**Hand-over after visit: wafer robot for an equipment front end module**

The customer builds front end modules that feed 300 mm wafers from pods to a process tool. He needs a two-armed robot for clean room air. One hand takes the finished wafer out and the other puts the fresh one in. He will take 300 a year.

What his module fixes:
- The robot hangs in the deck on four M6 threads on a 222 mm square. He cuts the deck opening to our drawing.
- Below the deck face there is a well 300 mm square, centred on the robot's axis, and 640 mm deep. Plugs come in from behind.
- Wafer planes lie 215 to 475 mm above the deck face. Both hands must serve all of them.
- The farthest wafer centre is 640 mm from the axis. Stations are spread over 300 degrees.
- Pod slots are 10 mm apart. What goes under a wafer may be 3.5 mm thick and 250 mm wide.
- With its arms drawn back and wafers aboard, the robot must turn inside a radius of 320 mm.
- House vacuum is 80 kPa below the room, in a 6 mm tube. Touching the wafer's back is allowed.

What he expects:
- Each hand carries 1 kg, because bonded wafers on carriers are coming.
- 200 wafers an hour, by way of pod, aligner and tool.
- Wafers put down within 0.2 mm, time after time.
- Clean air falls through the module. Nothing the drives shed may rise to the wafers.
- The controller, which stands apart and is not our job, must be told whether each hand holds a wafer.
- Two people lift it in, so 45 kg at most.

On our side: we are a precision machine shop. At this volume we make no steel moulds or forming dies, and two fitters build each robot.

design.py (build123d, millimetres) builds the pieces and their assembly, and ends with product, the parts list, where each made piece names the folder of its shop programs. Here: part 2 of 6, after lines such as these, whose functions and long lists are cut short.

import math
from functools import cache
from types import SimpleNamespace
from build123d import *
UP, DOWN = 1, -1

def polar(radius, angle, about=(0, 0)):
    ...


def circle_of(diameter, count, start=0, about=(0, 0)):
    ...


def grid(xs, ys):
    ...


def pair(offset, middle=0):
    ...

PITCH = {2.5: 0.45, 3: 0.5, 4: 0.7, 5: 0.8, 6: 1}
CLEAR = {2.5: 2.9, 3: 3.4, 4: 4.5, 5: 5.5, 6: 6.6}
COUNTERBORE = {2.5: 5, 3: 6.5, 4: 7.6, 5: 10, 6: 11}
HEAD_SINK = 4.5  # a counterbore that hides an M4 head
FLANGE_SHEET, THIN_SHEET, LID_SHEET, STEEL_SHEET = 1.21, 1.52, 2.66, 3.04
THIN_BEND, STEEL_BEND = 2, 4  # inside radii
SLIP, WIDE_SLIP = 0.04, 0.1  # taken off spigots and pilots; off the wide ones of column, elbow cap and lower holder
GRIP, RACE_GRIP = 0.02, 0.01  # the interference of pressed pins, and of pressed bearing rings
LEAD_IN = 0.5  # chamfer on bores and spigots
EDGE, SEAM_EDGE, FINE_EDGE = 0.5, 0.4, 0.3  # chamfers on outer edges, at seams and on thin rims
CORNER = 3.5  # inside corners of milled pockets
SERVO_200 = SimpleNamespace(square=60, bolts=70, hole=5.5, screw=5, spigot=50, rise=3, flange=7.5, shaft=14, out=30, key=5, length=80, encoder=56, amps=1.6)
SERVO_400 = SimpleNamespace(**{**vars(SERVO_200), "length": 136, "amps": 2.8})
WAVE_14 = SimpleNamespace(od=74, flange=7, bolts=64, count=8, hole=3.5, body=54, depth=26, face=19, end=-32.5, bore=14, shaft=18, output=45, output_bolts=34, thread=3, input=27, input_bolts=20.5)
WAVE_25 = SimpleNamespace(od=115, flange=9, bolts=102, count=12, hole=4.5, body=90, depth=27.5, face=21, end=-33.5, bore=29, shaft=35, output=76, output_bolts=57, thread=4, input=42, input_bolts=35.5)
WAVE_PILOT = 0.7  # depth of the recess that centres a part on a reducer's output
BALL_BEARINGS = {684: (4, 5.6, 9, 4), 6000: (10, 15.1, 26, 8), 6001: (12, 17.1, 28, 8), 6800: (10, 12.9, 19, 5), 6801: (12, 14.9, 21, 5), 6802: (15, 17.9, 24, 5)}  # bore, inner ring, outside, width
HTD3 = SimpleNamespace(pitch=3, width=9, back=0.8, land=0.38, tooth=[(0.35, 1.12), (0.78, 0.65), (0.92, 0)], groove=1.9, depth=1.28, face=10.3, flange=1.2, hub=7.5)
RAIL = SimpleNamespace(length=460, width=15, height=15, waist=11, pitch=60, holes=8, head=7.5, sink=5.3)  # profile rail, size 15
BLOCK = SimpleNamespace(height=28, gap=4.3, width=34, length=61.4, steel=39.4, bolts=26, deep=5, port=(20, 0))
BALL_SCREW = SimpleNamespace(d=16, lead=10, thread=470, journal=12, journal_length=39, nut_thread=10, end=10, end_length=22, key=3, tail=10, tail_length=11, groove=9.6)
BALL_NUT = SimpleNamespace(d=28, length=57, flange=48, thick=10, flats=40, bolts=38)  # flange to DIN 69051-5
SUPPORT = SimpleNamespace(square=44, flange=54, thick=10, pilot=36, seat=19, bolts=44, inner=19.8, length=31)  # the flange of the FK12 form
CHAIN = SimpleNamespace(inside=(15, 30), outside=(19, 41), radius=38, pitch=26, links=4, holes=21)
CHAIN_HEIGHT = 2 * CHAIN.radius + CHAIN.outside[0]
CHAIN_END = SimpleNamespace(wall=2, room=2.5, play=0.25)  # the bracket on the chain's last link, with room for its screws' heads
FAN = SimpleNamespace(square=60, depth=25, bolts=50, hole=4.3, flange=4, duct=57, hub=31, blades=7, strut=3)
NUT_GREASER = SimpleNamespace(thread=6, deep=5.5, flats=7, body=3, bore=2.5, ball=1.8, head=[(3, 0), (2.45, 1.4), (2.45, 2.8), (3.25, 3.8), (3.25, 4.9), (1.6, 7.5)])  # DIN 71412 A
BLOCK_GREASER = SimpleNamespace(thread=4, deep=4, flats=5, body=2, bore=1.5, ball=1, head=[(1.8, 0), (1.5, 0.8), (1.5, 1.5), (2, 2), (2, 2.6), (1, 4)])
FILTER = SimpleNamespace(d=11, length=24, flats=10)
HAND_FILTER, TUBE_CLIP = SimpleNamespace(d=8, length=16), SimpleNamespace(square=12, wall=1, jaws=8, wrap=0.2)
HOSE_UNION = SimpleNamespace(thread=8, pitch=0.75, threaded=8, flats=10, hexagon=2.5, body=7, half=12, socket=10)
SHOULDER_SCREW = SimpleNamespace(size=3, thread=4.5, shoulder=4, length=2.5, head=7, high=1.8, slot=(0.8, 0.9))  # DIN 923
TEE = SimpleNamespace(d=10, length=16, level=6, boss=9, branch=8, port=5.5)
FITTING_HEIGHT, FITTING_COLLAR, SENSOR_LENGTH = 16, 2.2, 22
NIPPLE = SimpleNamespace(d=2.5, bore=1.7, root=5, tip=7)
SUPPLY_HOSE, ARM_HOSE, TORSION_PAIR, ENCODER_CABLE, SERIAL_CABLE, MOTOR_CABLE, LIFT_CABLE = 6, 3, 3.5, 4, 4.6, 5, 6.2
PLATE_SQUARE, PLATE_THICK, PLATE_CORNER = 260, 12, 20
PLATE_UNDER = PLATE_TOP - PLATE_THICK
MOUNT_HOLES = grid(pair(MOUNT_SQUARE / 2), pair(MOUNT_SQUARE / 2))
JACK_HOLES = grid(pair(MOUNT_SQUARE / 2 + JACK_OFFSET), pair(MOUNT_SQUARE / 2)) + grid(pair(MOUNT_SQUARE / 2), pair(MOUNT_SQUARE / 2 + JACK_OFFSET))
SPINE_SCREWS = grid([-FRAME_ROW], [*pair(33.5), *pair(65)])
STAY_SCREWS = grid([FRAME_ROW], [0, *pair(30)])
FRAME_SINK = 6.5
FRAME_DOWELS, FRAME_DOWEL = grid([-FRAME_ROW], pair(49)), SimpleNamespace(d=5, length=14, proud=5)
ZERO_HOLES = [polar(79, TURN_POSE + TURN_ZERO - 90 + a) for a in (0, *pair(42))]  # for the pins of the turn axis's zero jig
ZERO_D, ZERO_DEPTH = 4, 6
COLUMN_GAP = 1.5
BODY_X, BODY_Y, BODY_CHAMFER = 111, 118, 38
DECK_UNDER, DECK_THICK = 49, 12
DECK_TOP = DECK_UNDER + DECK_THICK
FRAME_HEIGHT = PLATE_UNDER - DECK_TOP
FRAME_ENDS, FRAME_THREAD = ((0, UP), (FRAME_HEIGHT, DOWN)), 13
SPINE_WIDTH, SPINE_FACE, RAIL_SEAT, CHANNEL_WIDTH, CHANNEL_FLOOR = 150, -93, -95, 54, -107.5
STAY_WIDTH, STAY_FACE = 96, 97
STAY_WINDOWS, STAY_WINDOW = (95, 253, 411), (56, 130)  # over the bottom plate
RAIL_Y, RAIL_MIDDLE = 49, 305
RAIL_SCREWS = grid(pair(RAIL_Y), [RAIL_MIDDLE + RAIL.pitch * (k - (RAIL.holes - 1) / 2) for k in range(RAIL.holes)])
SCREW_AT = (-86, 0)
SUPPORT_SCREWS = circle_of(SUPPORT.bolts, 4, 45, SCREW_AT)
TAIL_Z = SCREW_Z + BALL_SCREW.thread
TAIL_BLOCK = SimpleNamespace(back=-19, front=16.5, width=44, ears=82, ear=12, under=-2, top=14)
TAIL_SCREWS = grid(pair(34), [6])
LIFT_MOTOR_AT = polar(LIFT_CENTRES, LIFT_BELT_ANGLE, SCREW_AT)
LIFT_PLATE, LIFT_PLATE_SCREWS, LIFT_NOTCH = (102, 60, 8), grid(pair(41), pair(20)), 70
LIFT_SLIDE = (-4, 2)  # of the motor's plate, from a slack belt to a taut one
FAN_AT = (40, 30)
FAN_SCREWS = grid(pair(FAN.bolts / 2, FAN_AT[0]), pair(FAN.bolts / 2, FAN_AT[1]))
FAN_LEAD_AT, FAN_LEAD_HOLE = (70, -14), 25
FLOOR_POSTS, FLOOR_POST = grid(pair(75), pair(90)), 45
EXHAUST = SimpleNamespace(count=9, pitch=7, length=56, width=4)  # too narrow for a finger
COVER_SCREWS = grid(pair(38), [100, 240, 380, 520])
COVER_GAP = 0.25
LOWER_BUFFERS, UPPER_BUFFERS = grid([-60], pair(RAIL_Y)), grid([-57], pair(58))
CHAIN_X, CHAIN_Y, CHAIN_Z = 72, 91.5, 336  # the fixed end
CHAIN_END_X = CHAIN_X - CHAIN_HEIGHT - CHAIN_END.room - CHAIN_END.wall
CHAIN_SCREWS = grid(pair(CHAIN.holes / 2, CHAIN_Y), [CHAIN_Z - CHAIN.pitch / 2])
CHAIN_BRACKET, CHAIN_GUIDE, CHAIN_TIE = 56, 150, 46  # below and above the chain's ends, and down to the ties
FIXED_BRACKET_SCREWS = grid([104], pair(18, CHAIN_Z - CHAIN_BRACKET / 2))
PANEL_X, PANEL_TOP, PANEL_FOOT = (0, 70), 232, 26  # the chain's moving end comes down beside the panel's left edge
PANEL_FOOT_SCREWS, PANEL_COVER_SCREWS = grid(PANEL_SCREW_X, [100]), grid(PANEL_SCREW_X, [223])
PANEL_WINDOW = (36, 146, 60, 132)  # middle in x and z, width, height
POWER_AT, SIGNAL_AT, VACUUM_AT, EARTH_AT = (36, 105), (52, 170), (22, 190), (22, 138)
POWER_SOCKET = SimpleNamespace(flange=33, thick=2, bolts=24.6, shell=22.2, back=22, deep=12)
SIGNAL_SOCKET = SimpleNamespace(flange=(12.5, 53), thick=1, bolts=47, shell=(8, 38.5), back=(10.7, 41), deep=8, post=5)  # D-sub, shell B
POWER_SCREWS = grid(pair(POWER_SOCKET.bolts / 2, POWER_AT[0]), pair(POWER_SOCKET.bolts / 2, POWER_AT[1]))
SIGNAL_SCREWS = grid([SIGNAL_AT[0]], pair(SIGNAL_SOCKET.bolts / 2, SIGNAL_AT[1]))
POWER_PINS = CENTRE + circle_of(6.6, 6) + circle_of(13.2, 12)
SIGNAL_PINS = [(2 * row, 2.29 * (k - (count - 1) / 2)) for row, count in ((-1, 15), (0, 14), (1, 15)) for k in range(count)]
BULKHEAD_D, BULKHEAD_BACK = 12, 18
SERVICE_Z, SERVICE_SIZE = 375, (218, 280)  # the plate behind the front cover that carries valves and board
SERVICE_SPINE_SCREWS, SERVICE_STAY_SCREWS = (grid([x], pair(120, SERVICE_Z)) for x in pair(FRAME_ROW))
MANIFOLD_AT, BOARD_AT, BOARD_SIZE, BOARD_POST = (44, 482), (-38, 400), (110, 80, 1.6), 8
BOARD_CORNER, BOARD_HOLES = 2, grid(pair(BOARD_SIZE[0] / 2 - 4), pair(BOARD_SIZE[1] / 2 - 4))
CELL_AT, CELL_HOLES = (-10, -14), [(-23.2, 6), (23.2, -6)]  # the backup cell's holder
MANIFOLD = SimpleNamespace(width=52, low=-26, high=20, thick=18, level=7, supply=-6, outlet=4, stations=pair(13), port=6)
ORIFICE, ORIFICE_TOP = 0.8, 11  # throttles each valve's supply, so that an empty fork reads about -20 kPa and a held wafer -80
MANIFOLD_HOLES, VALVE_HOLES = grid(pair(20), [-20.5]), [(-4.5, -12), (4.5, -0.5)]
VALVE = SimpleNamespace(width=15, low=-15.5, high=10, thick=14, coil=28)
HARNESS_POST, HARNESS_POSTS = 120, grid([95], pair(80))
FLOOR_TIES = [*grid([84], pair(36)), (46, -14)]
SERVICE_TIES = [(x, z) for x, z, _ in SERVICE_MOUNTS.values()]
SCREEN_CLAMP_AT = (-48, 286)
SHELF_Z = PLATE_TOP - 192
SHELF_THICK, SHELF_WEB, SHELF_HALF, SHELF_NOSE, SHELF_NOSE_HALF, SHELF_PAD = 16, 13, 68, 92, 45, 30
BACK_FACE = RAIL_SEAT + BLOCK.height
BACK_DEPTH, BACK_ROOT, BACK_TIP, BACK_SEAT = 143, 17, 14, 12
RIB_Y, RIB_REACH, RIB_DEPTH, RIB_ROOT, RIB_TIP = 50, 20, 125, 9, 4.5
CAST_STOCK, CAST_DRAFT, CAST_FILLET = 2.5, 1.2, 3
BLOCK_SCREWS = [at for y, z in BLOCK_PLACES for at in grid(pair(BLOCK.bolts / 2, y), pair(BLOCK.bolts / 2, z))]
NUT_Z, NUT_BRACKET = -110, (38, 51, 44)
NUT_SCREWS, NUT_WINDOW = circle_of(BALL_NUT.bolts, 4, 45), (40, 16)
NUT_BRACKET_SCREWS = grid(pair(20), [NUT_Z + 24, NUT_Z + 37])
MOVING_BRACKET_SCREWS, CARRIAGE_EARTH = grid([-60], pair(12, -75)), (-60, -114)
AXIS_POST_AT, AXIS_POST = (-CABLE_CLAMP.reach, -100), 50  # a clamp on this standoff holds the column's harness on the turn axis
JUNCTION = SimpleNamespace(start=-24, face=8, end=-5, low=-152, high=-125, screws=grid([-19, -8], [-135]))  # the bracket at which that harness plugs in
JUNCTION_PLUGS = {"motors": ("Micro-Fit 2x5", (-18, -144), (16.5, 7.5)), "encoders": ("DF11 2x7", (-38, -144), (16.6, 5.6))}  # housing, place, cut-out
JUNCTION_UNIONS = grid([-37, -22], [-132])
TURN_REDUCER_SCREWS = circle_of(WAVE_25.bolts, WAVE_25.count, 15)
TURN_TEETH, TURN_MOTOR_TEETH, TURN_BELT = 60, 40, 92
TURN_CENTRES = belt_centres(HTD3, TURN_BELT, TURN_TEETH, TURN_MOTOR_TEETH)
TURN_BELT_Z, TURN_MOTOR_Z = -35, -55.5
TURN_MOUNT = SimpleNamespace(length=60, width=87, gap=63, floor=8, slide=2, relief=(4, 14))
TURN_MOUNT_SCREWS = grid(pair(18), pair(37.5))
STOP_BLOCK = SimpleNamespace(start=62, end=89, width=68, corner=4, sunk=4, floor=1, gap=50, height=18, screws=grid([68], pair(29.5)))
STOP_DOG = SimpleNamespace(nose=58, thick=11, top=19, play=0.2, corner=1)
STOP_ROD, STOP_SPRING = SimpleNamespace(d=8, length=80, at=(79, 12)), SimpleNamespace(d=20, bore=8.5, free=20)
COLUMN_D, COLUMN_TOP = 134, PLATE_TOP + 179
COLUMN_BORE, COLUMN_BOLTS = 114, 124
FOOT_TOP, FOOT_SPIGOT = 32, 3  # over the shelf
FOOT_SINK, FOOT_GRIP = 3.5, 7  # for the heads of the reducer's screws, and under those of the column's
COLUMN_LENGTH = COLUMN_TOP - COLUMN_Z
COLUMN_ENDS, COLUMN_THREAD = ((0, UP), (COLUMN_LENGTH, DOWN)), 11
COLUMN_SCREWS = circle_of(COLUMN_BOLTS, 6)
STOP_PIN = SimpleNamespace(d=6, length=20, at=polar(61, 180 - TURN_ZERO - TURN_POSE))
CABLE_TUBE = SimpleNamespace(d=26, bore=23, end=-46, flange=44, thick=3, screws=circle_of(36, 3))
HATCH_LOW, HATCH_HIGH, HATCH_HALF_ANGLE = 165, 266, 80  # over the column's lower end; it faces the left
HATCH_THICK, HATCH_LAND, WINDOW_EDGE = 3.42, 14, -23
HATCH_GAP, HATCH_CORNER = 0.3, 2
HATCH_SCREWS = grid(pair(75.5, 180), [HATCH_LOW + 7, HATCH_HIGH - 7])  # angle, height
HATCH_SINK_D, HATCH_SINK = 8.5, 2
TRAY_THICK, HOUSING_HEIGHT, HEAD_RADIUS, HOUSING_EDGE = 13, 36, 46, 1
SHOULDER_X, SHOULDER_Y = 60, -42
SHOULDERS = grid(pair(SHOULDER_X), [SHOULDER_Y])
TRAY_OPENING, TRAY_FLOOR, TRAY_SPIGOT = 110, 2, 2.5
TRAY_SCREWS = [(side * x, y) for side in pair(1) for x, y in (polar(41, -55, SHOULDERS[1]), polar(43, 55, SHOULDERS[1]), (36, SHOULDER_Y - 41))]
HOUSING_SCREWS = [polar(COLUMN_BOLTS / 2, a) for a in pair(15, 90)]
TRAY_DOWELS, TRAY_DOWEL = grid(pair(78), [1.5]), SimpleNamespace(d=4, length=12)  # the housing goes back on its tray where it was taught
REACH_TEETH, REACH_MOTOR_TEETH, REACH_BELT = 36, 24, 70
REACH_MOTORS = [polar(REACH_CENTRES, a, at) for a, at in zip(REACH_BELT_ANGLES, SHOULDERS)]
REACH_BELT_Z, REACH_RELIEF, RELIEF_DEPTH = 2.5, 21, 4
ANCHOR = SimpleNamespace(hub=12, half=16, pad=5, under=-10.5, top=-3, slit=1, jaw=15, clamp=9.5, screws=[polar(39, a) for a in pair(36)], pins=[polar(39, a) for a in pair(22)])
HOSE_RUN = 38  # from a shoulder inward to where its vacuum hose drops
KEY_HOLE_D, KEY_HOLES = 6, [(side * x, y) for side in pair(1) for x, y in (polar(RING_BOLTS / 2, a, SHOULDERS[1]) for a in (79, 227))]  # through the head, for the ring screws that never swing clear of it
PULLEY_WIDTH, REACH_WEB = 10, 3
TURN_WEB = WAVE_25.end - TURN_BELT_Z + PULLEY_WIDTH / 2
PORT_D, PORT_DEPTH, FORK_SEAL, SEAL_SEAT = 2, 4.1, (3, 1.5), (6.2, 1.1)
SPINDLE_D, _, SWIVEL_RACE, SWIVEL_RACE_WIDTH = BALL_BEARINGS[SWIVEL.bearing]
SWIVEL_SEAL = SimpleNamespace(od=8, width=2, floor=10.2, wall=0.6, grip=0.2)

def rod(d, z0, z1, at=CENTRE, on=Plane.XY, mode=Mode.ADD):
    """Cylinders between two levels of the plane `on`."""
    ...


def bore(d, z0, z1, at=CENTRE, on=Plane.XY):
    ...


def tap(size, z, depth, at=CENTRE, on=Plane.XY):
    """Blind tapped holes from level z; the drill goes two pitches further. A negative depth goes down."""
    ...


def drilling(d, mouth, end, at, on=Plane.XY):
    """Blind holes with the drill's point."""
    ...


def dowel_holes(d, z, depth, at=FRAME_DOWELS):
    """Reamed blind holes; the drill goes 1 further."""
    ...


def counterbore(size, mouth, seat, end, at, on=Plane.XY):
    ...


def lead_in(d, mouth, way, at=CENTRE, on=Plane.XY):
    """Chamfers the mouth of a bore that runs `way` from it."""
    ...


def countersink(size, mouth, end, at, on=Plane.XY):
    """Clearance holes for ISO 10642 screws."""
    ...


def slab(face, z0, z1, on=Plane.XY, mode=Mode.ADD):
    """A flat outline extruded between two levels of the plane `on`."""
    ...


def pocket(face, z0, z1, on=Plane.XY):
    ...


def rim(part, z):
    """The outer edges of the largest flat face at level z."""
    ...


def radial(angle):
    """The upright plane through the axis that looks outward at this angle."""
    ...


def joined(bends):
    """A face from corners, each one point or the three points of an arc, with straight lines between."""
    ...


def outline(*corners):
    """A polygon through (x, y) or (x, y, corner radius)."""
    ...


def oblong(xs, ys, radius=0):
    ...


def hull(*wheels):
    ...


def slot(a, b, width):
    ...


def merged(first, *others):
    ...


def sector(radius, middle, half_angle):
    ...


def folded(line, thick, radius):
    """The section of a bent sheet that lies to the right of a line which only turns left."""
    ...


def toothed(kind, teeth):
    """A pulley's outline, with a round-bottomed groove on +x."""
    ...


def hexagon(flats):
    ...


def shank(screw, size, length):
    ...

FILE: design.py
def servo_sockets(m):
    """For power, for the encoder, and on the lift's motor for the brake."""
    levels = [-0.45 * m.length, 0.45 * m.encoder - m.length, *[-0.62 * m.length] * (m is SERVO_400)]
    return [(0, m.square / 2, z) for z in levels]


def make_servo_case(m):
    cover = 0.3 * m.encoder
    with BuildPart() as case:
        slab(oblong(pair(m.square / 2), pair(m.square / 2)), cover - m.length, 0)
        chamfer(case.edges().filter_by(Axis.Z), 0.06 * m.square)
        bore(2 * m.hole, -m.length, -m.flange, circle_of(m.bolts, 4, 45))  # room for the screws
        slab(oblong(pair(m.encoder / 2), pair(m.encoder / 2)), -m.length, cover - m.length)
        bore(2 * m.hole, -m.length, cover - m.length, circle_of(m.bolts, 4, 45))
        rod(m.spigot, 0, m.rise)
        bore(m.hole, -m.flange, 0, circle_of(m.bolts, 4, 45))
        with Locations(*servo_sockets(m)):
            Box(0.3 * m.square, 0.3 * m.square, 0.2 * m.encoder)
        bore(m.shaft + 0.2, -0.8 * m.length, m.rise)
    return case.part


def make_servo_shaft(m):
    with BuildPart() as shaft:
        rod(m.shaft, -0.75 * m.length, m.out)
        chamfer(rim(shaft, m.out), 0.04 * m.shaft)
        slab(oblong(pair(m.key / 2), (0, m.shaft / 2 + 0.4 * m.key)), 0.28 * m.out, 0.88 * m.out)
    return shaft.part


def make_reducer_case(w):
    with BuildPart() as case:
        rod(w.body, -w.depth, w.face - 1)
        chamfer(case.edges().filter_by(GeomType.CIRCLE), 0.8)
        rod(w.od, 0, w.flange)
        bore(w.hole, 0, w.flange, circle_of(w.bolts, w.count))
        bore(w.output + 0.9, 2, w.face)  # the output turns in here, on its crossed rollers
        bore(w.shaft + 0.9, -w.depth, w.face)
    return case.part


def make_reducer_output(w):
    with BuildPart() as output:
        rod(w.output, 2.3, w.face)
        chamfer(output.edges().filter_by(GeomType.CIRCLE), 0.2)
        bore(w.thread, w.face - 1.5 * w.thread, w.face, circle_of(w.output_bolts, w.count))
        bore(w.shaft + 0.9, 0, w.face)
    return output.part


def make_reducer_input(w):
    with BuildPart() as shaft:
        rod(w.shaft, w.end, w.face + 1)
        rod(w.input, w.end, -w.depth - 0.4)
        bore(3, w.end, w.end + 4.5, circle_of(w.input_bolts, 6))
        bore(w.bore, w.end, w.face + 1)
    return shaft.part


def make_roller_outer(b):
    edge, half, middle = b.track / 2 + 0.25, 0.707 * b.roller, b.width / 2
    with BuildPart() as ring:
        revolve(Plane.XZ.location * outline((edge, 0), (b.od / 2, 0), (b.od / 2, b.width), (edge, b.width), (edge, middle + half), (edge + half, middle), (edge, middle - half)), Axis.Z)
        chamfer(ring.edges().filter_by(GeomType.CIRCLE).group_by(SortBy.RADIUS)[-1], 0.5)
    return ring.part


def make_roller_inner(b):
    track, half, middle = b.track / 2, 0.707 * b.roller, b.width / 2
    edge = track - 0.25
    with BuildPart() as ring:
        revolve(Plane.XZ.location * outline((b.bore / 2, 0), (edge, 0), (edge, middle - half), (track, middle - half), (track + half, middle), (track, middle + half), (edge, middle + half), (edge, b.width), (b.bore / 2, b.width)), Axis.Z)
        chamfer(ring.edges().filter_by(GeomType.CIRCLE).group_by(SortBy.RADIUS)[0], 0.5)
    return ring.part


def rail_section(play=0):
    wide, waist, h = RAIL.width / 2 + play, RAIL.waist / 2 + play, RAIL.height
    side = [(-play, wide), (0.45 * h, wide), (0.58 * h, waist), (0.68 * h, waist), (0.8 * h, wide), (0.95 * h + play, wide), (h + play, wide - 0.05 * h)]
    return outline(*[(x, -y) for x, y in side], *side[::-1])


def make_rail():
    holes = [(0, z - RAIL_MIDDLE) for y, z in RAIL_SCREWS if y > 0]
    with BuildPart() as rail:
        slab(rail_section(), *pair(RAIL.length / 2))
        bore(CLEAR[4], 0, RAIL.height, holes, Plane.YZ)
        bore(RAIL.head, RAIL.height - RAIL.sink, RAIL.height, holes, Plane.YZ)
    return rail.part


def make_rail_block():
    with BuildPart() as block:
        slab(oblong((BLOCK.gap, BLOCK.height), pair(BLOCK.width / 2)), *pair(BLOCK.steel / 2))
        slab(oblong((BLOCK.gap, BLOCK.height - 1.2), pair(BLOCK.width / 2 - 0.5)), *pair(BLOCK.length / 2))  # end caps with wipers
        pocket(rail_section(0.15), *pair(BLOCK.length / 2))
        bore(4, BLOCK.height - BLOCK.deep, BLOCK.height, grid(pair(BLOCK.bolts / 2), pair(BLOCK.bolts / 2)), Plane.YZ)
        bore(BLOCK_GREASER.thread, BLOCK.length / 2 - BLOCK_GREASER.deep - 2, BLOCK.length / 2, [BLOCK.port])
    return block.part


def make_ball_screw():
    s, groove = BALL_SCREW, BALL_SCREW.thread + BALL_BEARINGS[6000][3]
    with BuildPart() as screw:
        rod(s.d, 0, s.thread)
        chamfer(screw.edges().filter_by(GeomType.CIRCLE), 0.8)
        rod(s.journal, -s.journal_length, 0)
        rod(s.end, -s.journal_length - s.end_length, 0)
        slab(oblong(pair(s.key / 2), (0, s.end / 2 + 0.25 * s.key)), -s.journal_length - s.end_length + 3, -s.journal_length - 4)
        rod(s.tail, s.thread, groove)
        rod(s.groove, groove, groove + 1.1)
        rod(s.tail, groove + 1.1, s.thread + s.tail_length)
    return screw.part


def make_ball_nut():
    n = BALL_NUT
    with BuildPart() as nut:
        rod(n.flange, -n.thick, 0)
        slab(oblong(pair(n.flats / 2), pair(n.flange)), -n.thick, 0, mode=Mode.INTERSECT)
        bore(CLEAR[5], -n.thick, 0, NUT_SCREWS + circle_of(n.bolts, 2, 90))
        rod(n.d, 0, n.length - n.thick)
        chamfer(rim(nut, n.length - n.thick), 0.8)
        bore(BALL_SCREW.d, -n.thick, n.length)
        bore(NUT_GREASER.thread, n.flats / 2 - NUT_GREASER.deep - 2, n.flats / 2, [(0, -n.thick / 2)], Plane.YZ)
    return nut.part


def make_support_case():
    s = SUPPORT
    with BuildPart() as case:
        rod(s.flange, -s.seat - s.thick, -s.seat)
        slab(oblong(pair(s.square / 2), pair(s.square / 2)), -s.length, 0, mode=Mode.INTERSECT)
        bore(CLEAR[4], -s.length, 0, circle_of(s.bolts, 4, 45))
        rod(s.pilot, -s.seat, -2)
        bore(s.inner + 0.1, -s.length, 0)
    return case.part


def make_drag_chain():
    """The fixed end lies on x = 0 and the moving end toward -x; the loop stands above them."""
    c, run, middle = CHAIN, CHAIN.links * CHAIN.pitch, -CHAIN_HEIGHT / 2

    def band(high):
        outer, inner = c.radius + high / 2, c.radius - high / 2
        return joined([[(middle + outer, -c.pitch)], [polar(outer, a, (middle, run)) for a in (0, 90, 180)], [(middle - outer, -c.pitch / 4)],
                       [(middle - inner, -c.pitch / 4)], [polar(inner, a, (middle, run)) for a in (180, 90, 0)], [(middle + inner, -c.pitch)]])

    with BuildPart() as chain:
        slab(band(c.outside[0]), *pair(c.outside[1] / 2), Plane.XZ)
        pocket(band(c.inside[0]), *pair(c.inside[1] / 2), Plane.XZ)
        pocket(oblong(pair(c.radius, middle), pair(c.inside[1] / 2)), -c.pitch, 0)  # both ends are open
        with Locations(*[(middle, 0, c.pitch * (k + 0.5)) for k in range(c.links)]):  # windows between the cross bars
            Box(2 * CHAIN_HEIGHT, c.inside[1], 0.55 * c.pitch, mode=Mode.SUBTRACT)
        with Locations(*[Pos(middle, 0, run) * Rot(0, -45 * (k + 0.5), 0) * Pos(c.radius, 0, 0) for k in range(4)]):
            Box(1.5 * c.outside[0], c.inside[1], 0.45 * c.pitch, mode=Mode.SUBTRACT)
        bore(CLEAR[4], middle, 0, grid(pair(c.holes / 2), [-c.pitch / 2]), Plane.YZ)
    return chain.part


def make_chain_end():
    """The chain's moving end bracket, from its seat on x = 0; its cheeks take the last link."""
    c, e, half = CHAIN, CHAIN_END, CHAIN.outside[1] / 2 + CHAIN_END.play
    reach = e.wall + e.room + c.outside[0]
    with BuildPart() as end:
        slab(oblong((0, reach), pair(half + e.wall)), -c.pitch, c.pitch / 4)
        pocket(oblong((e.wall, reach), pair(half)), -c.pitch, c.pitch / 4)
        bore(CLEAR[4], 0, e.wall, grid(pair(c.holes / 2), [-c.pitch / 2]), Plane.YZ)
    return end.part


def make_fan_frame():
    f, corners = FAN, grid(pair(FAN.bolts / 2), pair(FAN.bolts / 2))
    with BuildPart() as frame:
        for z in (0, f.depth - f.flange):
            slab(oblong(pair(f.square / 2), pair(f.square / 2), 4), z, z + f.flange)
        rod(f.square - 0.4, 0, f.depth)
        rod(7.5, 0, f.depth, corners)  # sleeves between the flanges
        bore(f.duct, 0, f.depth)
        bore(f.hole, 0, f.depth, corners)
        rod(f.hub, 0, f.strut)
        for end in circle_of(f.duct - 1.5, 3, 30):
            slab(slot((0, 0), end, 3.8), 0, f.strut)
        rod(3, 0, f.depth - 5)
    return frame.part


def make_fan_rotor():
    f, low, high = FAN, FAN.strut + 0.4, FAN.depth - 0.5
    with BuildPart() as rotor:
        with Locations(*[Rot(0, 0, 360 * k / f.blades) * Pos(20.5, 0, (low + high) / 2) * Rot(55, 0, 0) for k in range(f.blades)]):
            Box(15, 20, 1)
        rod(f.hub, low, high)
        rod(f.duct - 1.6, low, high, mode=Mode.INTERSECT)
        bore(3.1, low, high - 4)
    return rotor.part


def make_power_socket():
    s = POWER_SOCKET
    with BuildPart() as socket:
        slab(oblong(pair(s.flange / 2), pair(s.flange / 2), 3), 0, s.thick)
        rod(s.shell, s.thick, 13)
        rod(s.back, -s.deep, 0)
        bore(s.shell - 3, 4, 13)
        rod(1, 4, 10, POWER_PINS)
        bore(CLEAR[3], 0, s.thick, grid(pair(s.bolts / 2), pair(s.bolts / 2)))
    return socket.part


def make_signal_socket():
    s = SIGNAL_SOCKET
    with BuildPart() as socket:
        for (wide, long), low, high in ((s.flange, 0, s.thick), (s.shell, s.thick, 7), (s.back, -s.deep, 0)):
            slab(oblong(pair(wide / 2), pair(long / 2), 2), low, high)
        bore(3.1, 0, s.thick, grid([0], pair(s.bolts / 2)))
        bore(1, 3, 7, SIGNAL_PINS)
    return socket.part


def make_bulkhead():
    with BuildPart() as union:
        slab(hexagon(14), 0, 4)
        rod(BULKHEAD_D, -16, 12)
        rod(10, -BULKHEAD_BACK, 14)
        bore(4, -BULKHEAD_BACK, 14)
        for mouth, stop in ((14, 0), (-BULKHEAD_BACK, -4)):
            bore(6.2, stop, mouth)
    return union.part


def make_hose_union():
    u = HOSE_UNION
    with BuildPart() as union:
        slab(hexagon(u.flats), 0, u.hexagon)
        rod(u.thread, -u.threaded, 0)
        rod(u.body, *pair(u.half))
        bore(PORT_D, *pair(u.half))
        for side in pair(1):
            bore(ARM_HOSE + 0.2, side * (u.half - u.socket), side * u.half)
    return union.part


def make_push_in(tube):
    top = FITTING_HEIGHT + FITTING_COLLAR
    with BuildPart() as fitting:
        rod(tube + 5.8, 0, FITTING_HEIGHT)
        slab(hexagon(tube + 6), 0, 4)
        rod(5, -4, 0)
        rod(tube + 4, FITTING_HEIGHT, top)  # release collar
        bore(2.5, -4, FITTING_HEIGHT)
        bore(tube + 0.2, top - 15, top)
    return fitting.part


def make_blanking_plug():
    with BuildPart() as plug:
        shank(plug, 5, 4)
        rod(7.8, 0, 0.5)  # sealing washer
        slab(hexagon(7), 0.5, 3.5)
    return plug.part


def make_vacuum_filter():
    f = FILTER
    with BuildPart() as case:
        slab(hexagon(f.flats), 0, 4)
        rod(f.d, 4, f.length)
        rod(5, -4, 0)
        bore(2.5, -4, f.length)
        bore(5, f.length - 5.5, f.length)
    return case.part


def make_hand_filter():
    """It lies along x, with a spigot at each end."""
    f = HAND_FILTER
    with BuildPart() as case:
        rod(f.d, *pair(f.length / 2), on=Plane.YZ)
        chamfer(case.edges().filter_by(GeomType.CIRCLE), 1)
        rod(NIPPLE.d, *pair(f.length / 2 + NIPPLE.tip), on=Plane.YZ)
        bore(NIPPLE.bore, *pair(f.length / 2 + NIPPLE.tip), on=Plane.YZ)
    return case.part


def make_tube_clip(d):
    """The tube lies along x; the base is stuck under a roof."""
    c, top = TUBE_CLIP, d / 2 + TUBE_CLIP.wall
    with BuildPart() as clip:
        slab(oblong(pair(c.square / 2), pair(c.square / 2), 1), top - c.wall / 2, top)
        slab(oblong(pair(c.jaws / 2), pair(top)), -c.wrap * d, top)
        bore(d, *pair(c.square / 2), on=Plane.YZ)
    return clip.part


def make_swivel_seal():
    """As free; its lip faces the bearings, so that the air outside presses it on."""
    s = SWIVEL_SEAL
    lip, heel, outer = (SPINDLE_D - s.grip) / 2, SPINDLE_D / 2 + s.grip, (s.od + s.grip) / 2
    with BuildPart() as seal:
        revolve(Plane.XZ.location * outline((heel, 0), (outer, 0), (outer, s.width), (outer - s.wall, s.width), (outer - s.wall, s.wall), (heel + s.wall, s.wall),
                                            (lip + s.wall, s.width), (lip, s.width), (lip, s.width - s.wall)), Axis.Z)
    return seal.part


def make_shoulder_screw():
    """The shoulder's end is z = 0."""
    s, (wide, deep) = SHOULDER_SCREW, SHOULDER_SCREW.slot
    top = s.length + s.high
    with BuildPart() as screw:
        shank(screw, s.size, s.thread)
        rod(s.shoulder, 0, s.length)
        rod(s.head, s.length, top)
        pocket(oblong(pair(s.head), pair(wide / 2)), top - deep, top)
    return screw.part


def make_sensor_tee():
    t = TEE
    with BuildPart() as tee:
        rod(t.d, 0, t.length)
        rod(t.boss, 0, t.branch, [(0, t.level)], Plane.YZ)
        rod(5, -4, 0)
        bore(2.5, -4, t.length)
        bore(5, t.length - t.port, t.length)
        bore(PORT_D, 0, t.branch, [(0, t.level)], Plane.YZ)
        bore(5, t.branch - t.port, t.branch, [(0, t.level)], Plane.YZ)
    return tee.part


def make_valve():
    v = VALVE
    with BuildPart() as valve:
        slab(oblong(pair(v.width / 2), (v.low, v.high)), 0, v.thick)
        slab(oblong(pair(v.width / 2), (v.high, v.high + v.coil)), 0.5, v.thick + 3)
        bore(CLEAR[2.5], 0, v.thick, VALVE_HOLES)
        pocket(slot((0, MANIFOLD.supply), (0, MANIFOLD.outlet), PORT_D), 3, 3 + PORT_D)
        bore(PORT_D, 0, 3, grid([0], [MANIFOLD.supply, MANIFOLD.outlet]))
    return valve.part


def make_vacuum_sensor():
    with BuildPart() as sensor:
        slab(hexagon(10), 0, 5)
        rod(9.8, 5, SENSOR_LENGTH)
        rod(5, -4, 0)
        bore(PORT_D, -4, 2)
    return sensor.part


def make_nipple():
    with BuildPart() as nipple:
        rod(NIPPLE.d - SLIP, -NIPPLE.root, NIPPLE.tip)
        chamfer(rim(nipple, NIPPLE.tip), 0.2)
        bore(NIPPLE.bore, -NIPPLE.root, NIPPLE.tip)
    return nipple.part


# ======== Base


def body_side(gap=0):
    """The front half of the body's eight-sided outline, from left to right."""
    x, y = BODY_X - gap, BODY_Y - gap
    return [(-x, BODY_CHAMFER - y), (BODY_CHAMFER - x, -y), (x - BODY_CHAMFER, -y), (x, BODY_CHAMFER - y)]


def lowered(points, level):
    return [(u, z - level) for u, z in points]


def around(middle, points):
    return [(middle[0] + x, middle[1] + y) for x, y in points]


def make_mounting_plate():
    with BuildPart() as plate:
        slab(oblong(pair(PLATE_SQUARE / 2), pair(PLATE_SQUARE / 2), PLATE_CORNER), 0, PLATE_THICK)
        chamfer(rim(plate, PLATE_THICK), EDGE)
        bore(COLUMN_D + 2 * COLUMN_GAP, 0, PLATE_THICK)
        lead_in(COLUMN_D + 2 * COLUMN_GAP, 0, UP)
        counterbore(6, PLATE_THICK, PLATE_THICK - FRAME_SINK, 0, MOUNT_HOLES + SPINE_SCREWS + STAY_SCREWS)
        bore(6, 0, PLATE_THICK, JACK_HOLES)  # M6 levelling screws
        bore(ZERO_D, PLATE_THICK - ZERO_DEPTH, PLATE_THICK, ZERO_HOLES)
        dowel_holes(FRAME_DOWEL.d + GRIP, 0, FRAME_DOWEL.proud + 1)
    return plate.part


def make_bottom_plate():
    front = [(x, y, 5) for x, y in body_side(COVER_GAP)]
    with BuildPart() as plate:
        slab(outline(*front, *[(-x, -y, r) for x, y, r in front]), 0, DECK_THICK)
        pocket(oblong(pair(LIFT_NOTCH / 2, LIFT_MOTOR_AT[0]), (-BODY_Y - 10, LIFT_MOTOR_AT[1] + LIFT_NOTCH / 2), 6), 0, DECK_THICK)
        bore(SUPPORT.pilot, 0, DECK_THICK, [SCREW_AT])
        lead_in(SUPPORT.pilot, 0, UP, [SCREW_AT])
        bore(FAN.duct, 0, DECK_THICK, [FAN_AT])
        bore(FAN_LEAD_HOLE, 0, DECK_THICK, [FAN_LEAD_AT])
        bore(FRAME_DOWEL.d + GRIP, 0, DECK_THICK, FRAME_DOWELS)
        counterbore(6, 0, FRAME_SINK, DECK_THICK, SPINE_SCREWS + STAY_SCREWS)
        bore(4, 0, DECK_THICK, SUPPORT_SCREWS + FAN_SCREWS + FLOOR_POSTS + PANEL_FOOT_SCREWS + FLOOR_TIES)  # M4
        bore(6, 0, DECK_THICK, HARNESS_POSTS)  # M6
        bore(5, 0, DECK_THICK, around(LIFT_MOTOR_AT, LIFT_PLATE_SCREWS) + LOWER_BUFFERS)  # M5
    return plate.part


def make_spine():
    """Carries both rails against shoulders, with the ball screw in the channel between."""
    with BuildPart() as spine:
        slab(oblong((-BODY_X, RAIL_SEAT), pair(SPINE_WIDTH / 2)), 0, FRAME_HEIGHT)
        slab(oblong((RAIL_SEAT, SPINE_FACE), pair(RAIL_Y - RAIL.width / 2)), 0, FRAME_HEIGHT)
        pocket(oblong((CHANNEL_FLOOR, SPINE_FACE), pair(CHANNEL_WIDTH / 2)), 0, FRAME_HEIGHT)
        for z, way in FRAME_ENDS:
            tap(6, z, way * FRAME_THREAD, SPINE_SCREWS)
            dowel_holes(FRAME_DOWEL.d - GRIP, z, way * (FRAME_DOWEL.length - FRAME_DOWEL.proud))
        tap(4, RAIL_SEAT, -9, lowered(RAIL_SCREWS, DECK_TOP), Plane.YZ)
        tap(5, SPINE_FACE, -11, lowered(TAIL_SCREWS, DECK_TOP - TAIL_Z), Plane.YZ)
        tap(4, -BODY_X, 9, lowered(COVER_SCREWS, DECK_TOP), Plane.YZ)
        tap(4, SPINE_WIDTH / 2, -10, lowered(SERVICE_SPINE_SCREWS, DECK_TOP), Plane.XZ)
    return spine.part


def make_stay():
    with BuildPart() as stay:
        slab(oblong((STAY_FACE, BODY_X), pair(STAY_WIDTH / 2)), 0, FRAME_HEIGHT)
        for z in STAY_WINDOWS:
            pocket(oblong(pair(STAY_WINDOW[0] / 2), pair(STAY_WINDOW[1] / 2, z), 12), STAY_FACE, BODY_X, Plane.YZ)
        for z, way in FRAME_ENDS:
            tap(6, z, way * FRAME_THREAD, STAY_SCREWS)
        tap(4, BODY_X, -9, lowered(COVER_SCREWS, DECK_TOP), Plane.YZ)
        tap(4, STAY_WIDTH / 2, -10, lowered(SERVICE_STAY_SCREWS, DECK_TOP), Plane.XZ)
        tap(4, -STAY_WIDTH / 2, 10, lowered(FIXED_BRACKET_SCREWS, DECK_TOP), Plane.XZ)
    return stay.part


def make_bearing_block():
    """Holds the ball screw's floating bearing."""
    b, face = TAIL_BLOCK, SPINE_FACE - SCREW_AT[0]
    side = [(b.back, b.width / 2), (face, b.width / 2, 3.5), (face, b.ears / 2), (face + b.ear, b.ears / 2), (face + b.ear, b.width / 2, 3.5), (b.front, b.width / 2, 6)]
    with BuildPart() as block:
        slab(outline(*[(x, -y, *r) for x, y, *r in side], *side[::-1]), b.under, b.top)
        bore(BALL_BEARINGS[6000][2], b.under, b.top)
        lead_in(BALL_BEARINGS[6000][2], b.under, UP)
        bore(CLEAR[5], face, face + b.ear, TAIL_SCREWS, Plane.YZ)
    return block.part


def make_lift_motor_plate():
    length, width, thick = LIFT_PLATE
    with BuildPart() as plate:
        slab(oblong(pair(length / 2), pair(width / 2), 4), -thick, 0)
        bore(SERVO_400.spigot, -thick, 0)
        lead_in(SERVO_400.spigot, 0, DOWN)
        bore(SERVO_400.screw, -thick, 0, circle_of(SERVO_400.bolts, 4, 45))
        for x, y in LIFT_PLATE_SCREWS:  # it slides to tighten the belt
            pocket(slot(*[(x - shift, y) for shift in LIFT_SLIDE], CLEAR[5]), -thick, 0)
    return plate.part


def cover_fold():
    return [(-BODY_X, -COVER_GAP), *body_side(), (BODY_X, -COVER_GAP)]


def cover_shell():
    slab(folded(cover_fold(), THIN_SHEET, THIN_BEND), 0, PLATE_UNDER - 2 * COVER_GAP)
    bore(5, *pair(BODY_X + THIN_SHEET), [at for at in COVER_SCREWS if at[0] < 0], Plane.YZ)


def make_front_cover():
    with BuildPart() as cover:
        cover_shell()
    return cover.part


def make_rear_cover():
    """Drawn like the front one and turned round, with a window for the connectors."""
    x, z, wide, high = PANEL_WINDOW
    with BuildPart() as cover:
        cover_shell()
        pocket(oblong(pair(wide / 2, -x), pair(high / 2, z), 5), BODY_Y, BODY_Y + THIN_SHEET, Plane.XZ)
        bore(4, BODY_Y, BODY_Y + THIN_SHEET, [(-u, v) for u, v in PANEL_COVER_SCREWS], Plane.XZ)
    return cover.part


def make_base_floor():
    e, front = EXHAUST, [(x, y, 5) for x, y in body_side(2 * COVER_GAP)]
    with BuildPart() as floor:
        slab(outline(*front, *[(-x, -y, r) for x, y, r in front]), -THIN_SHEET, 0)
        bore(CLEAR[4], -THIN_SHEET, 0, FLOOR_POSTS)
        for k in range(e.count):
            pocket(slot(*around(FAN_AT, grid(pair(e.length / 2), [e.pitch * (k - e.count // 2)])), e.width), -THIN_SHEET, 0)
    return floor.part


def panel_fold():
    return [(BODY_Y - PANEL_FOOT, STEEL_SHEET), (BODY_Y - STEEL_SHEET, STEEL_SHEET), (BODY_Y - STEEL_SHEET, PANEL_TOP - DECK_TOP)]


def make_connector_panel():
    back, face = -BODY_Y, STEEL_SHEET - BODY_Y
    (x, z), (wide, long) = lowered([SIGNAL_AT], DECK_TOP)[0], SIGNAL_SOCKET.back
    with BuildPart() as panel:
        slab(folded(panel_fold(), STEEL_SHEET, STEEL_BEND), *PANEL_X, Plane.YZ)
        bore(POWER_SOCKET.back + 0.5, back, face, lowered([POWER_AT], DECK_TOP), Plane.XZ)
        pocket(oblong(pair(wide / 2 + 0.15, x), pair(long / 2 + 0.15, z), 2), back, face, Plane.XZ)
        bore(BULKHEAD_D + 0.5, back, face, lowered([VACUUM_AT], DECK_TOP), Plane.XZ)
        bore(3, back, face, lowered(POWER_SCREWS + SIGNAL_SCREWS + PANEL_COVER_SCREWS, DECK_TOP), Plane.XZ)  # M3
        bore(4, back, face, lowered([EARTH_AT], DECK_TOP), Plane.XZ)  # M4
        bore(CLEAR[4], 0, STEEL_SHEET, PANEL_FOOT_SCREWS)
    return panel.part


def chain_fixing(x):
    """In a bracket's leg from x onward: M4 holes for the chain's end, and two slots for the tie that grips the harness."""
    bore(4, x, x + STEEL_SHEET, lowered(CHAIN_SCREWS, CHAIN_Z), Plane.YZ)
    for y in pair(5, CHAIN_Y):
        pocket(slot(*grid([y], pair(1.5, -CHAIN_TIE)), 3.5), x, x + STEEL_SHEET, Plane.YZ)


def fixed_bracket_fold():
    x, y = CHAIN_X + STEEL_SHEET, STAY_WIDTH / 2 + STEEL_SHEET
    return [(x, CHAIN_Y + CHAIN.outside[1] / 2), (x, y), (BODY_X - 0.5, y)]


def make_fixed_chain_bracket():
    """Its long leg backs the chain's standing run."""
    (x, back), (_, y), _ = fixed_bracket_fold()
    with BuildPart() as bracket:
        slab(folded(fixed_bracket_fold(), STEEL_SHEET, STEEL_BEND), -CHAIN_BRACKET, 0)
        slab(outline((back - CHAIN.outside[1], 0), (back, 0), (back, CHAIN_GUIDE, 5), (back - CHAIN.outside[1], CHAIN_GUIDE, 5)), CHAIN_X, x, Plane.YZ)
        bore(CLEAR[4], -y, -STAY_WIDTH / 2, lowered(FIXED_BRACKET_SCREWS, CHAIN_Z), Plane.XZ)
        chain_fixing(CHAIN_X)
    return bracket.part


def moving_bracket_fold():
    x, y = CHAIN_END_X - STEEL_SHEET, SHELF_HALF + STEEL_SHEET
    return [(BACK_FACE, y), (x, y), (x, CHAIN_Y + CHAIN.outside[1] / 2)]


def make_moving_chain_bracket():
    _, (x, y), _ = moving_bracket_fold()
    with BuildPart() as bracket:
        slab(folded(moving_bracket_fold(), STEEL_SHEET, STEEL_BEND), -CHAIN_BRACKET, 0)
        bore(CLEAR[4], -y, -SHELF_HALF, lowered(MOVING_BRACKET_SCREWS, CHAIN_Z - SHELF_Z), Plane.XZ)
        chain_fixing(x)
    return bracket.part


def make_service_plate():
    with BuildPart() as plate:
        slab(oblong(pair(SERVICE_SIZE[0] / 2), pair(SERVICE_SIZE[1] / 2), 5), 0, LID_SHEET)
        bore(CLEAR[4], 0, LID_SHEET, lowered(SERVICE_SPINE_SCREWS + SERVICE_STAY_SCREWS + around(MANIFOLD_AT, [(x, -y) for x, y in MANIFOLD_HOLES]), SERVICE_Z))
        bore(CLEAR[3], 0, LID_SHEET, lowered(around(BOARD_AT, BOARD_HOLES), SERVICE_Z))
        bore(4, 0, LID_SHEET, lowered([*SERVICE_TIES, SCREEN_CLAMP_AT], SERVICE_Z))  # M4
    return plate.part


def make_manifold():
    """The middle port feeds a cross gallery under both valves, and each valve through an orifice. All ports are M5."""
    m, core = MANIFOLD, 5 - PITCH[5]
    with BuildPart() as block:
        slab(oblong(pair(m.width / 2), (m.low, m.high)), 0, m.thick)
        bore(CLEAR[4], 0, m.thick, MANIFOLD_HOLES)
        drilling(core, m.width / 2, m.stations[0] - 1.2, [(m.supply, m.level)], Plane.YZ)
        bore(5, m.width / 2 - m.port, m.width / 2, [(m.supply, m.level)], Plane.YZ)
        for x, end in ((0, m.supply + 1), *grid(m.stations, [m.outlet - 1.5])):
            drilling(core, -m.high, -end, [(x, m.level)], Plane.XZ)
            bore(5, -m.high, m.port - m.high, [(x, m.level)], Plane.XZ)
        for x in m.stations:
            bore(PORT_D, m.level, m.thick, [(x, m.outlet)])
            drilling(PORT_D, m.thick, ORIFICE_TOP, [(x, m.supply)])
            bore(ORIFICE, m.level, ORIFICE_TOP, [(x, m.supply)])
            tap(2.5, m.thick, -7, around((x, 0), VALVE_HOLES))
    return block.part


def make_interface_board():
    with BuildPart() as board:
        slab(oblong(pair(BOARD_SIZE[0] / 2), pair(BOARD_SIZE[1] / 2), BOARD_CORNER), 0, BOARD_SIZE[2])
        bore(3.2, 0, BOARD_SIZE[2], BOARD_HOLES)
        bore(2.6, 0, BOARD_SIZE[2], around(CELL_AT, CELL_HOLES))
    return board.part

# ======== Carriage and column


def carriage_casting():
    """As cast, parted at the shelf's top: the shelf for the turn reducer, a back for the four blocks, two ribs."""
    lean = round(BACK_DEPTH * math.tan(math.radians(CAST_DRAFT)))
    back, half, root, pad = BACK_FACE - CAST_STOCK - lean, SHELF_HALF + CAST_STOCK + lean, BACK_FACE + BACK_ROOT, -SHELF_THICK - CAST_STOCK
    side = [(back, half, 5), (RIB_REACH + 4, half, 20), (TURN_CENTRES, SHELF_NOSE_HALF, 20), (SHELF_NOSE, SHELF_NOSE_HALF, 6)]
    flank = outline((back, -BACK_DEPTH), (BACK_FACE + BACK_TIP, -BACK_DEPTH, CAST_FILLET), (root, -SHELF_WEB), (SHELF_PAD - 3, -SHELF_WEB, CAST_FILLET), (SHELF_PAD + 2, pad), (SHELF_NOSE, pad), (SHELF_NOSE, CAST_STOCK), (back, CAST_STOCK))
    with BuildPart() as casting:
        extrude(up(CAST_STOCK) * outline(*side, *[(x, -y, r) for x, y, r in side[::-1]]), amount=BACK_DEPTH + CAST_STOCK, taper=CAST_DRAFT)
        slab(flank, *pair(half), Plane.XZ, Mode.INTERSECT)
        with BuildPart():
            for y in pair(RIB_Y):
                slab(outline(*grid(pair(RIB_TIP / 2, y), [-RIB_DEPTH]), *grid(pair(RIB_ROOT / 2, y)[::-1], [-SHELF_WEB])), BACK_FACE, RIB_REACH, Plane.YZ)
            pocket(outline((BACK_FACE + BACK_SEAT, -RIB_DEPTH), (RIB_REACH, -RIB_DEPTH), (RIB_REACH, -SHELF_WEB)), *pair(half), Plane.XZ)
        fillet([edge for edge in casting.edges() if BACK_FACE < edge.center().X < RIB_REACH and edge.center().Z > -RIB_DEPTH and abs(edge.center().Y) < SHELF_HALF and edge.is_interior], CAST_FILLET)
        with Locations((0, 0, pad)):
            Cone(WAVE_25.body / 2 - CAST_STOCK, WAVE_25.body / 2 - CAST_STOCK - 1, CAST_STOCK - pad, align=(Align.CENTER, Align.CENTER, Align.MIN), mode=Mode.SUBTRACT)
    return casting.part


def nut_window():
    """For the ball nut's flange and grease port."""
    return oblong(pair(NUT_WINDOW[0] / 2), pair(NUT_WINDOW[1] / 2, NUT_Z - BALL_NUT.thick / 2), 4)


def junction_seat():
    j = JUNCTION
    return oblong((j.start - 2, j.face + THIN_SHEET + 2), (j.low, j.high + CORNER), CORNER)


def stop_seat():
    b = STOP_BLOCK
    return oblong((b.start - SLIP, SHELF_NOSE + 2 * CORNER), pair(b.width / 2 + SLIP), CORNER)


def make_carriage():
    seat, clear = BACK_FACE + BACK_SEAT, BACK_FACE + BACK_ROOT + CAST_FILLET
    with BuildPart() as carriage:
        add(carriage_casting())
        slab(oblong((BACK_FACE, SHELF_NOSE), pair(SHELF_HALF)), -BACK_DEPTH, 0, mode=Mode.INTERSECT)
        pocket(oblong((RIB_REACH + 4, SHELF_NOSE), pair(SHELF_HALF)), -BACK_DEPTH, -SHELF_THICK)
        bore(WAVE_25.body, -WAVE_25.depth - 1, 0)
        lead_in(WAVE_25.body, 0, DOWN)
        tap(4, 0, -8.5, TURN_REDUCER_SCREWS)
        pocket(stop_seat(), -STOP_BLOCK.sunk, 0)
        bore(5, -SHELF_THICK, 0, STOP_BLOCK.screws)  # M5
        tap(5, 0, -10, UPPER_BUFFERS)
        bore(5, -SHELF_THICK, 0, around((TURN_CENTRES, 0), TURN_MOUNT_SCREWS))  # M5
        counterbore(4, clear, seat, BACK_FACE, BLOCK_SCREWS, Plane.YZ)
        counterbore(5, clear, seat, BACK_FACE, NUT_BRACKET_SCREWS, Plane.YZ)
        bore(COUNTERBORE[5], seat, clear, [AXIS_POST_AT], Plane.YZ)
        pocket(junction_seat(), seat, clear, Plane.YZ)
        bore(4, BACK_FACE, seat, [AXIS_POST_AT, *JUNCTION.screws], Plane.YZ)  # M4
        pocket(nut_window(), BACK_FACE, clear, Plane.YZ)
        tap(4, -SHELF_HALF, 10, [*MOVING_BRACKET_SCREWS, CARRIAGE_EARTH], Plane.XZ)
    return carriage.part


def junction_fold():
    j, x = JUNCTION, BACK_FACE + BACK_SEAT + THIN_SHEET
    return [(j.end, j.face), (x, j.face), (x, j.start)]


def make_junction_bracket():
    """Holds the two plug pairs and two hose unions that part the column's harness from the drag chain's, below the turn belt."""
    j = JUNCTION
    with BuildPart() as bracket:
        slab(folded(junction_fold(), THIN_SHEET, THIN_BEND), j.low, j.high)
        bore(CLEAR[4], BACK_FACE + BACK_SEAT, BACK_FACE + BACK_SEAT + THIN_SHEET, j.screws, Plane.YZ)
        bore(HOSE_UNION.thread + 0.3, -j.face - THIN_SHEET, -j.face, JUNCTION_UNIONS, Plane.XZ)
        for _, (x, z), (wide, high) in JUNCTION_PLUGS.values():
            pocket(oblong(pair(wide / 2, x), pair(high / 2, z), 0.5), -j.face - THIN_SHEET, -j.face, Plane.XZ)
    return bracket.part


def make_nut_bracket():
    deep, wide, high = NUT_BRACKET
    with BuildPart() as bracket:
        slab(oblong(pair(deep / 2), pair(wide / 2)), 0, high)
        bore(BALL_NUT.d + 0.5, 0, high)
        lead_in(BALL_NUT.d + 0.5, 0, UP)
        tap(5, 0, 12, NUT_SCREWS)
        tap(5, deep / 2, -11, lowered(NUT_BRACKET_SCREWS, NUT_Z), Plane.YZ)
    return bracket.part


def turn_mount_slots():
    return [slot(*grid(pair(TURN_MOUNT.slide, x), [y]), CLEAR[5]) for x, y in TURN_MOUNT_SCREWS]


def make_turn_motor_mount():
    """It slides to tighten the belt; its legs are cut back beside the reducer."""
    m, high, (back, down) = TURN_MOUNT, -SHELF_THICK - TURN_MOTOR_Z, TURN_MOUNT.relief
    with BuildPart() as mount:
        slab(oblong(pair(m.length / 2), pair(m.width / 2)), 0, high)
        pocket(oblong(pair(m.length / 2), pair(m.gap / 2)), m.floor, high)
        pocket(oblong((-m.length / 2, back - m.length / 2), pair(m.width / 2)), high - down, high)
        bore(SERVO_200.spigot, 0, m.floor)
        lead_in(SERVO_200.spigot, 0, UP)
        bore(SERVO_200.screw, 0, m.floor, circle_of(SERVO_200.bolts, 4, 45))
        for opening in turn_mount_slots():
            pocket(opening, 0, high)
    return mount.part


def make_turn_stop():
    """Let into the shelf, whose walls take the blow; the dog's rod slides in its cheeks."""
    b = STOP_BLOCK
    with BuildPart() as stop:
        slab(oblong((b.start, b.end), pair(b.width / 2), b.corner), -b.sunk, b.height)
        pocket(oblong((b.start, b.end), pair(b.gap / 2)), b.floor, b.height)
        bore(STOP_ROD.d + GRIP, *pair(b.width / 2), [STOP_ROD.at], Plane.XZ)
        bore(CLEAR[5], -b.sunk, b.height, b.screws)
    return stop.part


def stop_dog_outline():
    return oblong((STOP_DOG.nose, STOP_BLOCK.end), (STOP_BLOCK.floor + STOP_DOG.play, STOP_DOG.top), STOP_DOG.corner)


def make_stop_dog():
    """The column's stop pin meets its nose, and it gives up to 6 against a urethane spring on either side."""
    with BuildPart() as dog:
        slab(stop_dog_outline(), *pair(STOP_DOG.thick / 2), Plane.XZ)
        bore(STOP_ROD.d - GRIP, *pair(STOP_DOG.thick / 2), [STOP_ROD.at], Plane.XZ)
    return dog.part


def make_input_pulley(teeth, wave, web, high):
    """On a reducer's input end, whose face is z = 0."""
    with BuildPart() as pulley:
        slab(toothed(HTD3, teeth), -web, high - web)
        bore(wave.input, 0, high - web)
        lead_in(wave.input, high - web, DOWN)
        bore(wave.bore - 1, -web, 0)
        countersink(3, -web, 0, circle_of(wave.input_bolts, 6))
    return pulley.part


def make_turn_pulley():
    return make_input_pulley(TURN_TEETH, WAVE_25, TURN_WEB, PULLEY_WIDTH)


def make_reach_pulley():
    return make_input_pulley(REACH_TEETH, WAVE_14, REACH_WEB, HTD3.width)


def make_column_foot():
    """Carries the column on the turn reducer's output."""
    under, top = WAVE_25.face - WAVE_PILOT, FOOT_TOP + FOOT_SPIGOT
    with BuildPart() as foot:
        rod(COLUMN_D, under, FOOT_TOP)
        rod(COLUMN_BORE - WIDE_SLIP, FOOT_TOP, top)
        chamfer(rim(foot, top), LEAD_IN)
        bore(WAVE_25.output, under, WAVE_25.face)
        bore(WAVE_25.shaft + 3, under, WAVE_25.face + 2)
        bore(CABLE_TUBE.d, under, top)
        lead_in(CABLE_TUBE.d, top, DOWN)
        counterbore(4, top, top - FOOT_SINK, under, circle_of(WAVE_25.output_bolts, WAVE_25.count))
        counterbore(4, under, FOOT_TOP - FOOT_GRIP, FOOT_TOP, COLUMN_SCREWS)
        tap(3, top, -7, CABLE_TUBE.screws)
        bore(STOP_PIN.d - GRIP, under, FOOT_TOP, [STOP_PIN.at])
    return foot.part


def make_cable_tube():
    """Lines the turn reducer's fast bore, and turns with the column."""
    t, end = CABLE_TUBE, CABLE_TUBE.end - FOOT_TOP - FOOT_SPIGOT
    with BuildPart() as tube:
        rod(t.d - SLIP, end, 0)
        rod(t.flange, 0, t.thick)
        bore(t.bore, end, t.thick)
        fillet(tube.edges().filter_by(GeomType.CIRCLE).group_by(Axis.Z)[-1].sort_by(SortBy.RADIUS)[0], 2)
        lead_in(t.bore, end, UP)
        bore(CLEAR[3], 0, t.thick, t.screws)
    return tube.part


def column_window():
    return oblong((-COLUMN_D, WINDOW_EDGE), (HATCH_LOW + HATCH_LAND, HATCH_HIGH - HATCH_LAND), 10)


def make_column():
    seat = COLUMN_D / 2 - HATCH_THICK
    with BuildPart() as column:
        rod(COLUMN_D, 0, COLUMN_LENGTH)
        pocket(sector(COLUMN_D, 180, HATCH_HALF_ANGLE), HATCH_LOW, HATCH_HIGH)
        rod(2 * seat, HATCH_LOW, HATCH_HIGH)
        bore(COLUMN_BORE, 0, COLUMN_LENGTH)
        pocket(column_window(), *pair(COLUMN_D / 2), Plane.XZ)
        for angle, z in HATCH_SCREWS:
            bore(3, COLUMN_BORE / 2 - 1, seat, [(0, z)], radial(angle))  # M3
        for z, way in COLUMN_ENDS:
            lead_in(COLUMN_BORE, z, way)
            tap(4, z, way * COLUMN_THREAD, COLUMN_SCREWS)
    return column.part


def make_hatch():
    high = HATCH_HIGH - HATCH_LOW - HATCH_GAP
    with BuildPart() as hatch:
        slab(sector(COLUMN_D / 2, 180, HATCH_HALF_ANGLE - HATCH_GAP), HATCH_GAP, high)
        bore(COLUMN_D - 2 * HATCH_THICK, 0, high)
        fillet(hatch.edges().group_by(SortBy.LENGTH)[0], HATCH_CORNER)
        for angle, z in lowered(HATCH_SCREWS, HATCH_LOW):
            bore(CLEAR[3], COLUMN_BORE / 2, COLUMN_D / 2, [(0, z)], radial(angle))
            bore(HATCH_SINK_D, COLUMN_D / 2 - HATCH_SINK, COLUMN_D / 2 + 1, [(0, z)], radial(angle))
    return hatch.part


# ======== Head


def head_outline(inset=0):
    return hull(*[(*at, HEAD_RADIUS - inset) for at in SHOULDERS], (0, 0, COLUMN_D / 2 - inset))


def anchor_outline(play=0):
    a = ANCHOR
    bar = hull(*[(*at, a.pad + play) for at in sorted(a.screws + a.pins, key=lambda at: at[1])])
    shape = merged(oblong((-a.hub - play, a.screws[0][0]), pair(a.half + play), CORNER), bar)
    return shape.fillet_2d(CORNER, [v for v in shape.vertices() if v.X > 0 and abs(abs(v.Y) - a.half - play) < 1e-4])


def anchor_reliefs():
    """Room in the tray for each anchor, for its clamp screw's head, and for the vacuum hose, whose way is open to the middle as far back as the anchor's rear face."""
    play, wide = 0.5, 9
    reliefs = (anchor_outline(play), slot(*grid([ANCHOR.clamp], [0, -ANCHOR.half - 3]), wide))
    hose_ways = [oblong(pair(HOSE_RUN / 2, x), (SHOULDER_Y - wide / 2, SHOULDER_Y + ANCHOR.half + play), CORNER) for x in pair(SHOULDER_X - HOSE_RUN / 2)]
    return [Pos(*shoulder) * Rot(0, 0, angle) * relief for shoulder, angle in zip(SHOULDERS, (180, 0)) for relief in reliefs] + hose_ways


def belt_reliefs():
    return [hull((*shoulder, REACH_RELIEF), (*motor, 15)) for shoulder, motor in zip(SHOULDERS, REACH_MOTORS)]


def make_head_tray():
    floor, foot = TRAY_FLOOR - TRAY_THICK, -TRAY_THICK - TRAY_SPIGOT
    with BuildPart() as tray:
        slab(head_outline(), -TRAY_THICK, 0)
        for z in (0, -TRAY_THICK):
            chamfer(rim(tray, z), SEAM_EDGE)
        rod(COLUMN_BORE - WIDE_SLIP, foot, -TRAY_THICK)
        chamfer(rim(tray, foot), LEAD_IN)
        bore(TRAY_OPENING, foot, 0)
        for relief in anchor_reliefs():
            pocket(relief, floor, 0)
        for relief in belt_reliefs():
            pocket(relief, -RELIEF_DEPTH, 0)
        counterbore(4, 0, -HEAD_SINK, -TRAY_THICK, COLUMN_SCREWS)
        counterbore(4, -TRAY_THICK, HEAD_SINK - TRAY_THICK, 0, TRAY_SCREWS)
        tap(4, 0, -10, HOUSING_SCREWS)
        dowel_holes(TRAY_DOWEL.d - GRIP, 0, -TRAY_DOWEL.length / 2, TRAY_DOWELS)
        bore(KEY_HOLE_D, -TRAY_THICK, 0, KEY_HOLES)
    return tray.part
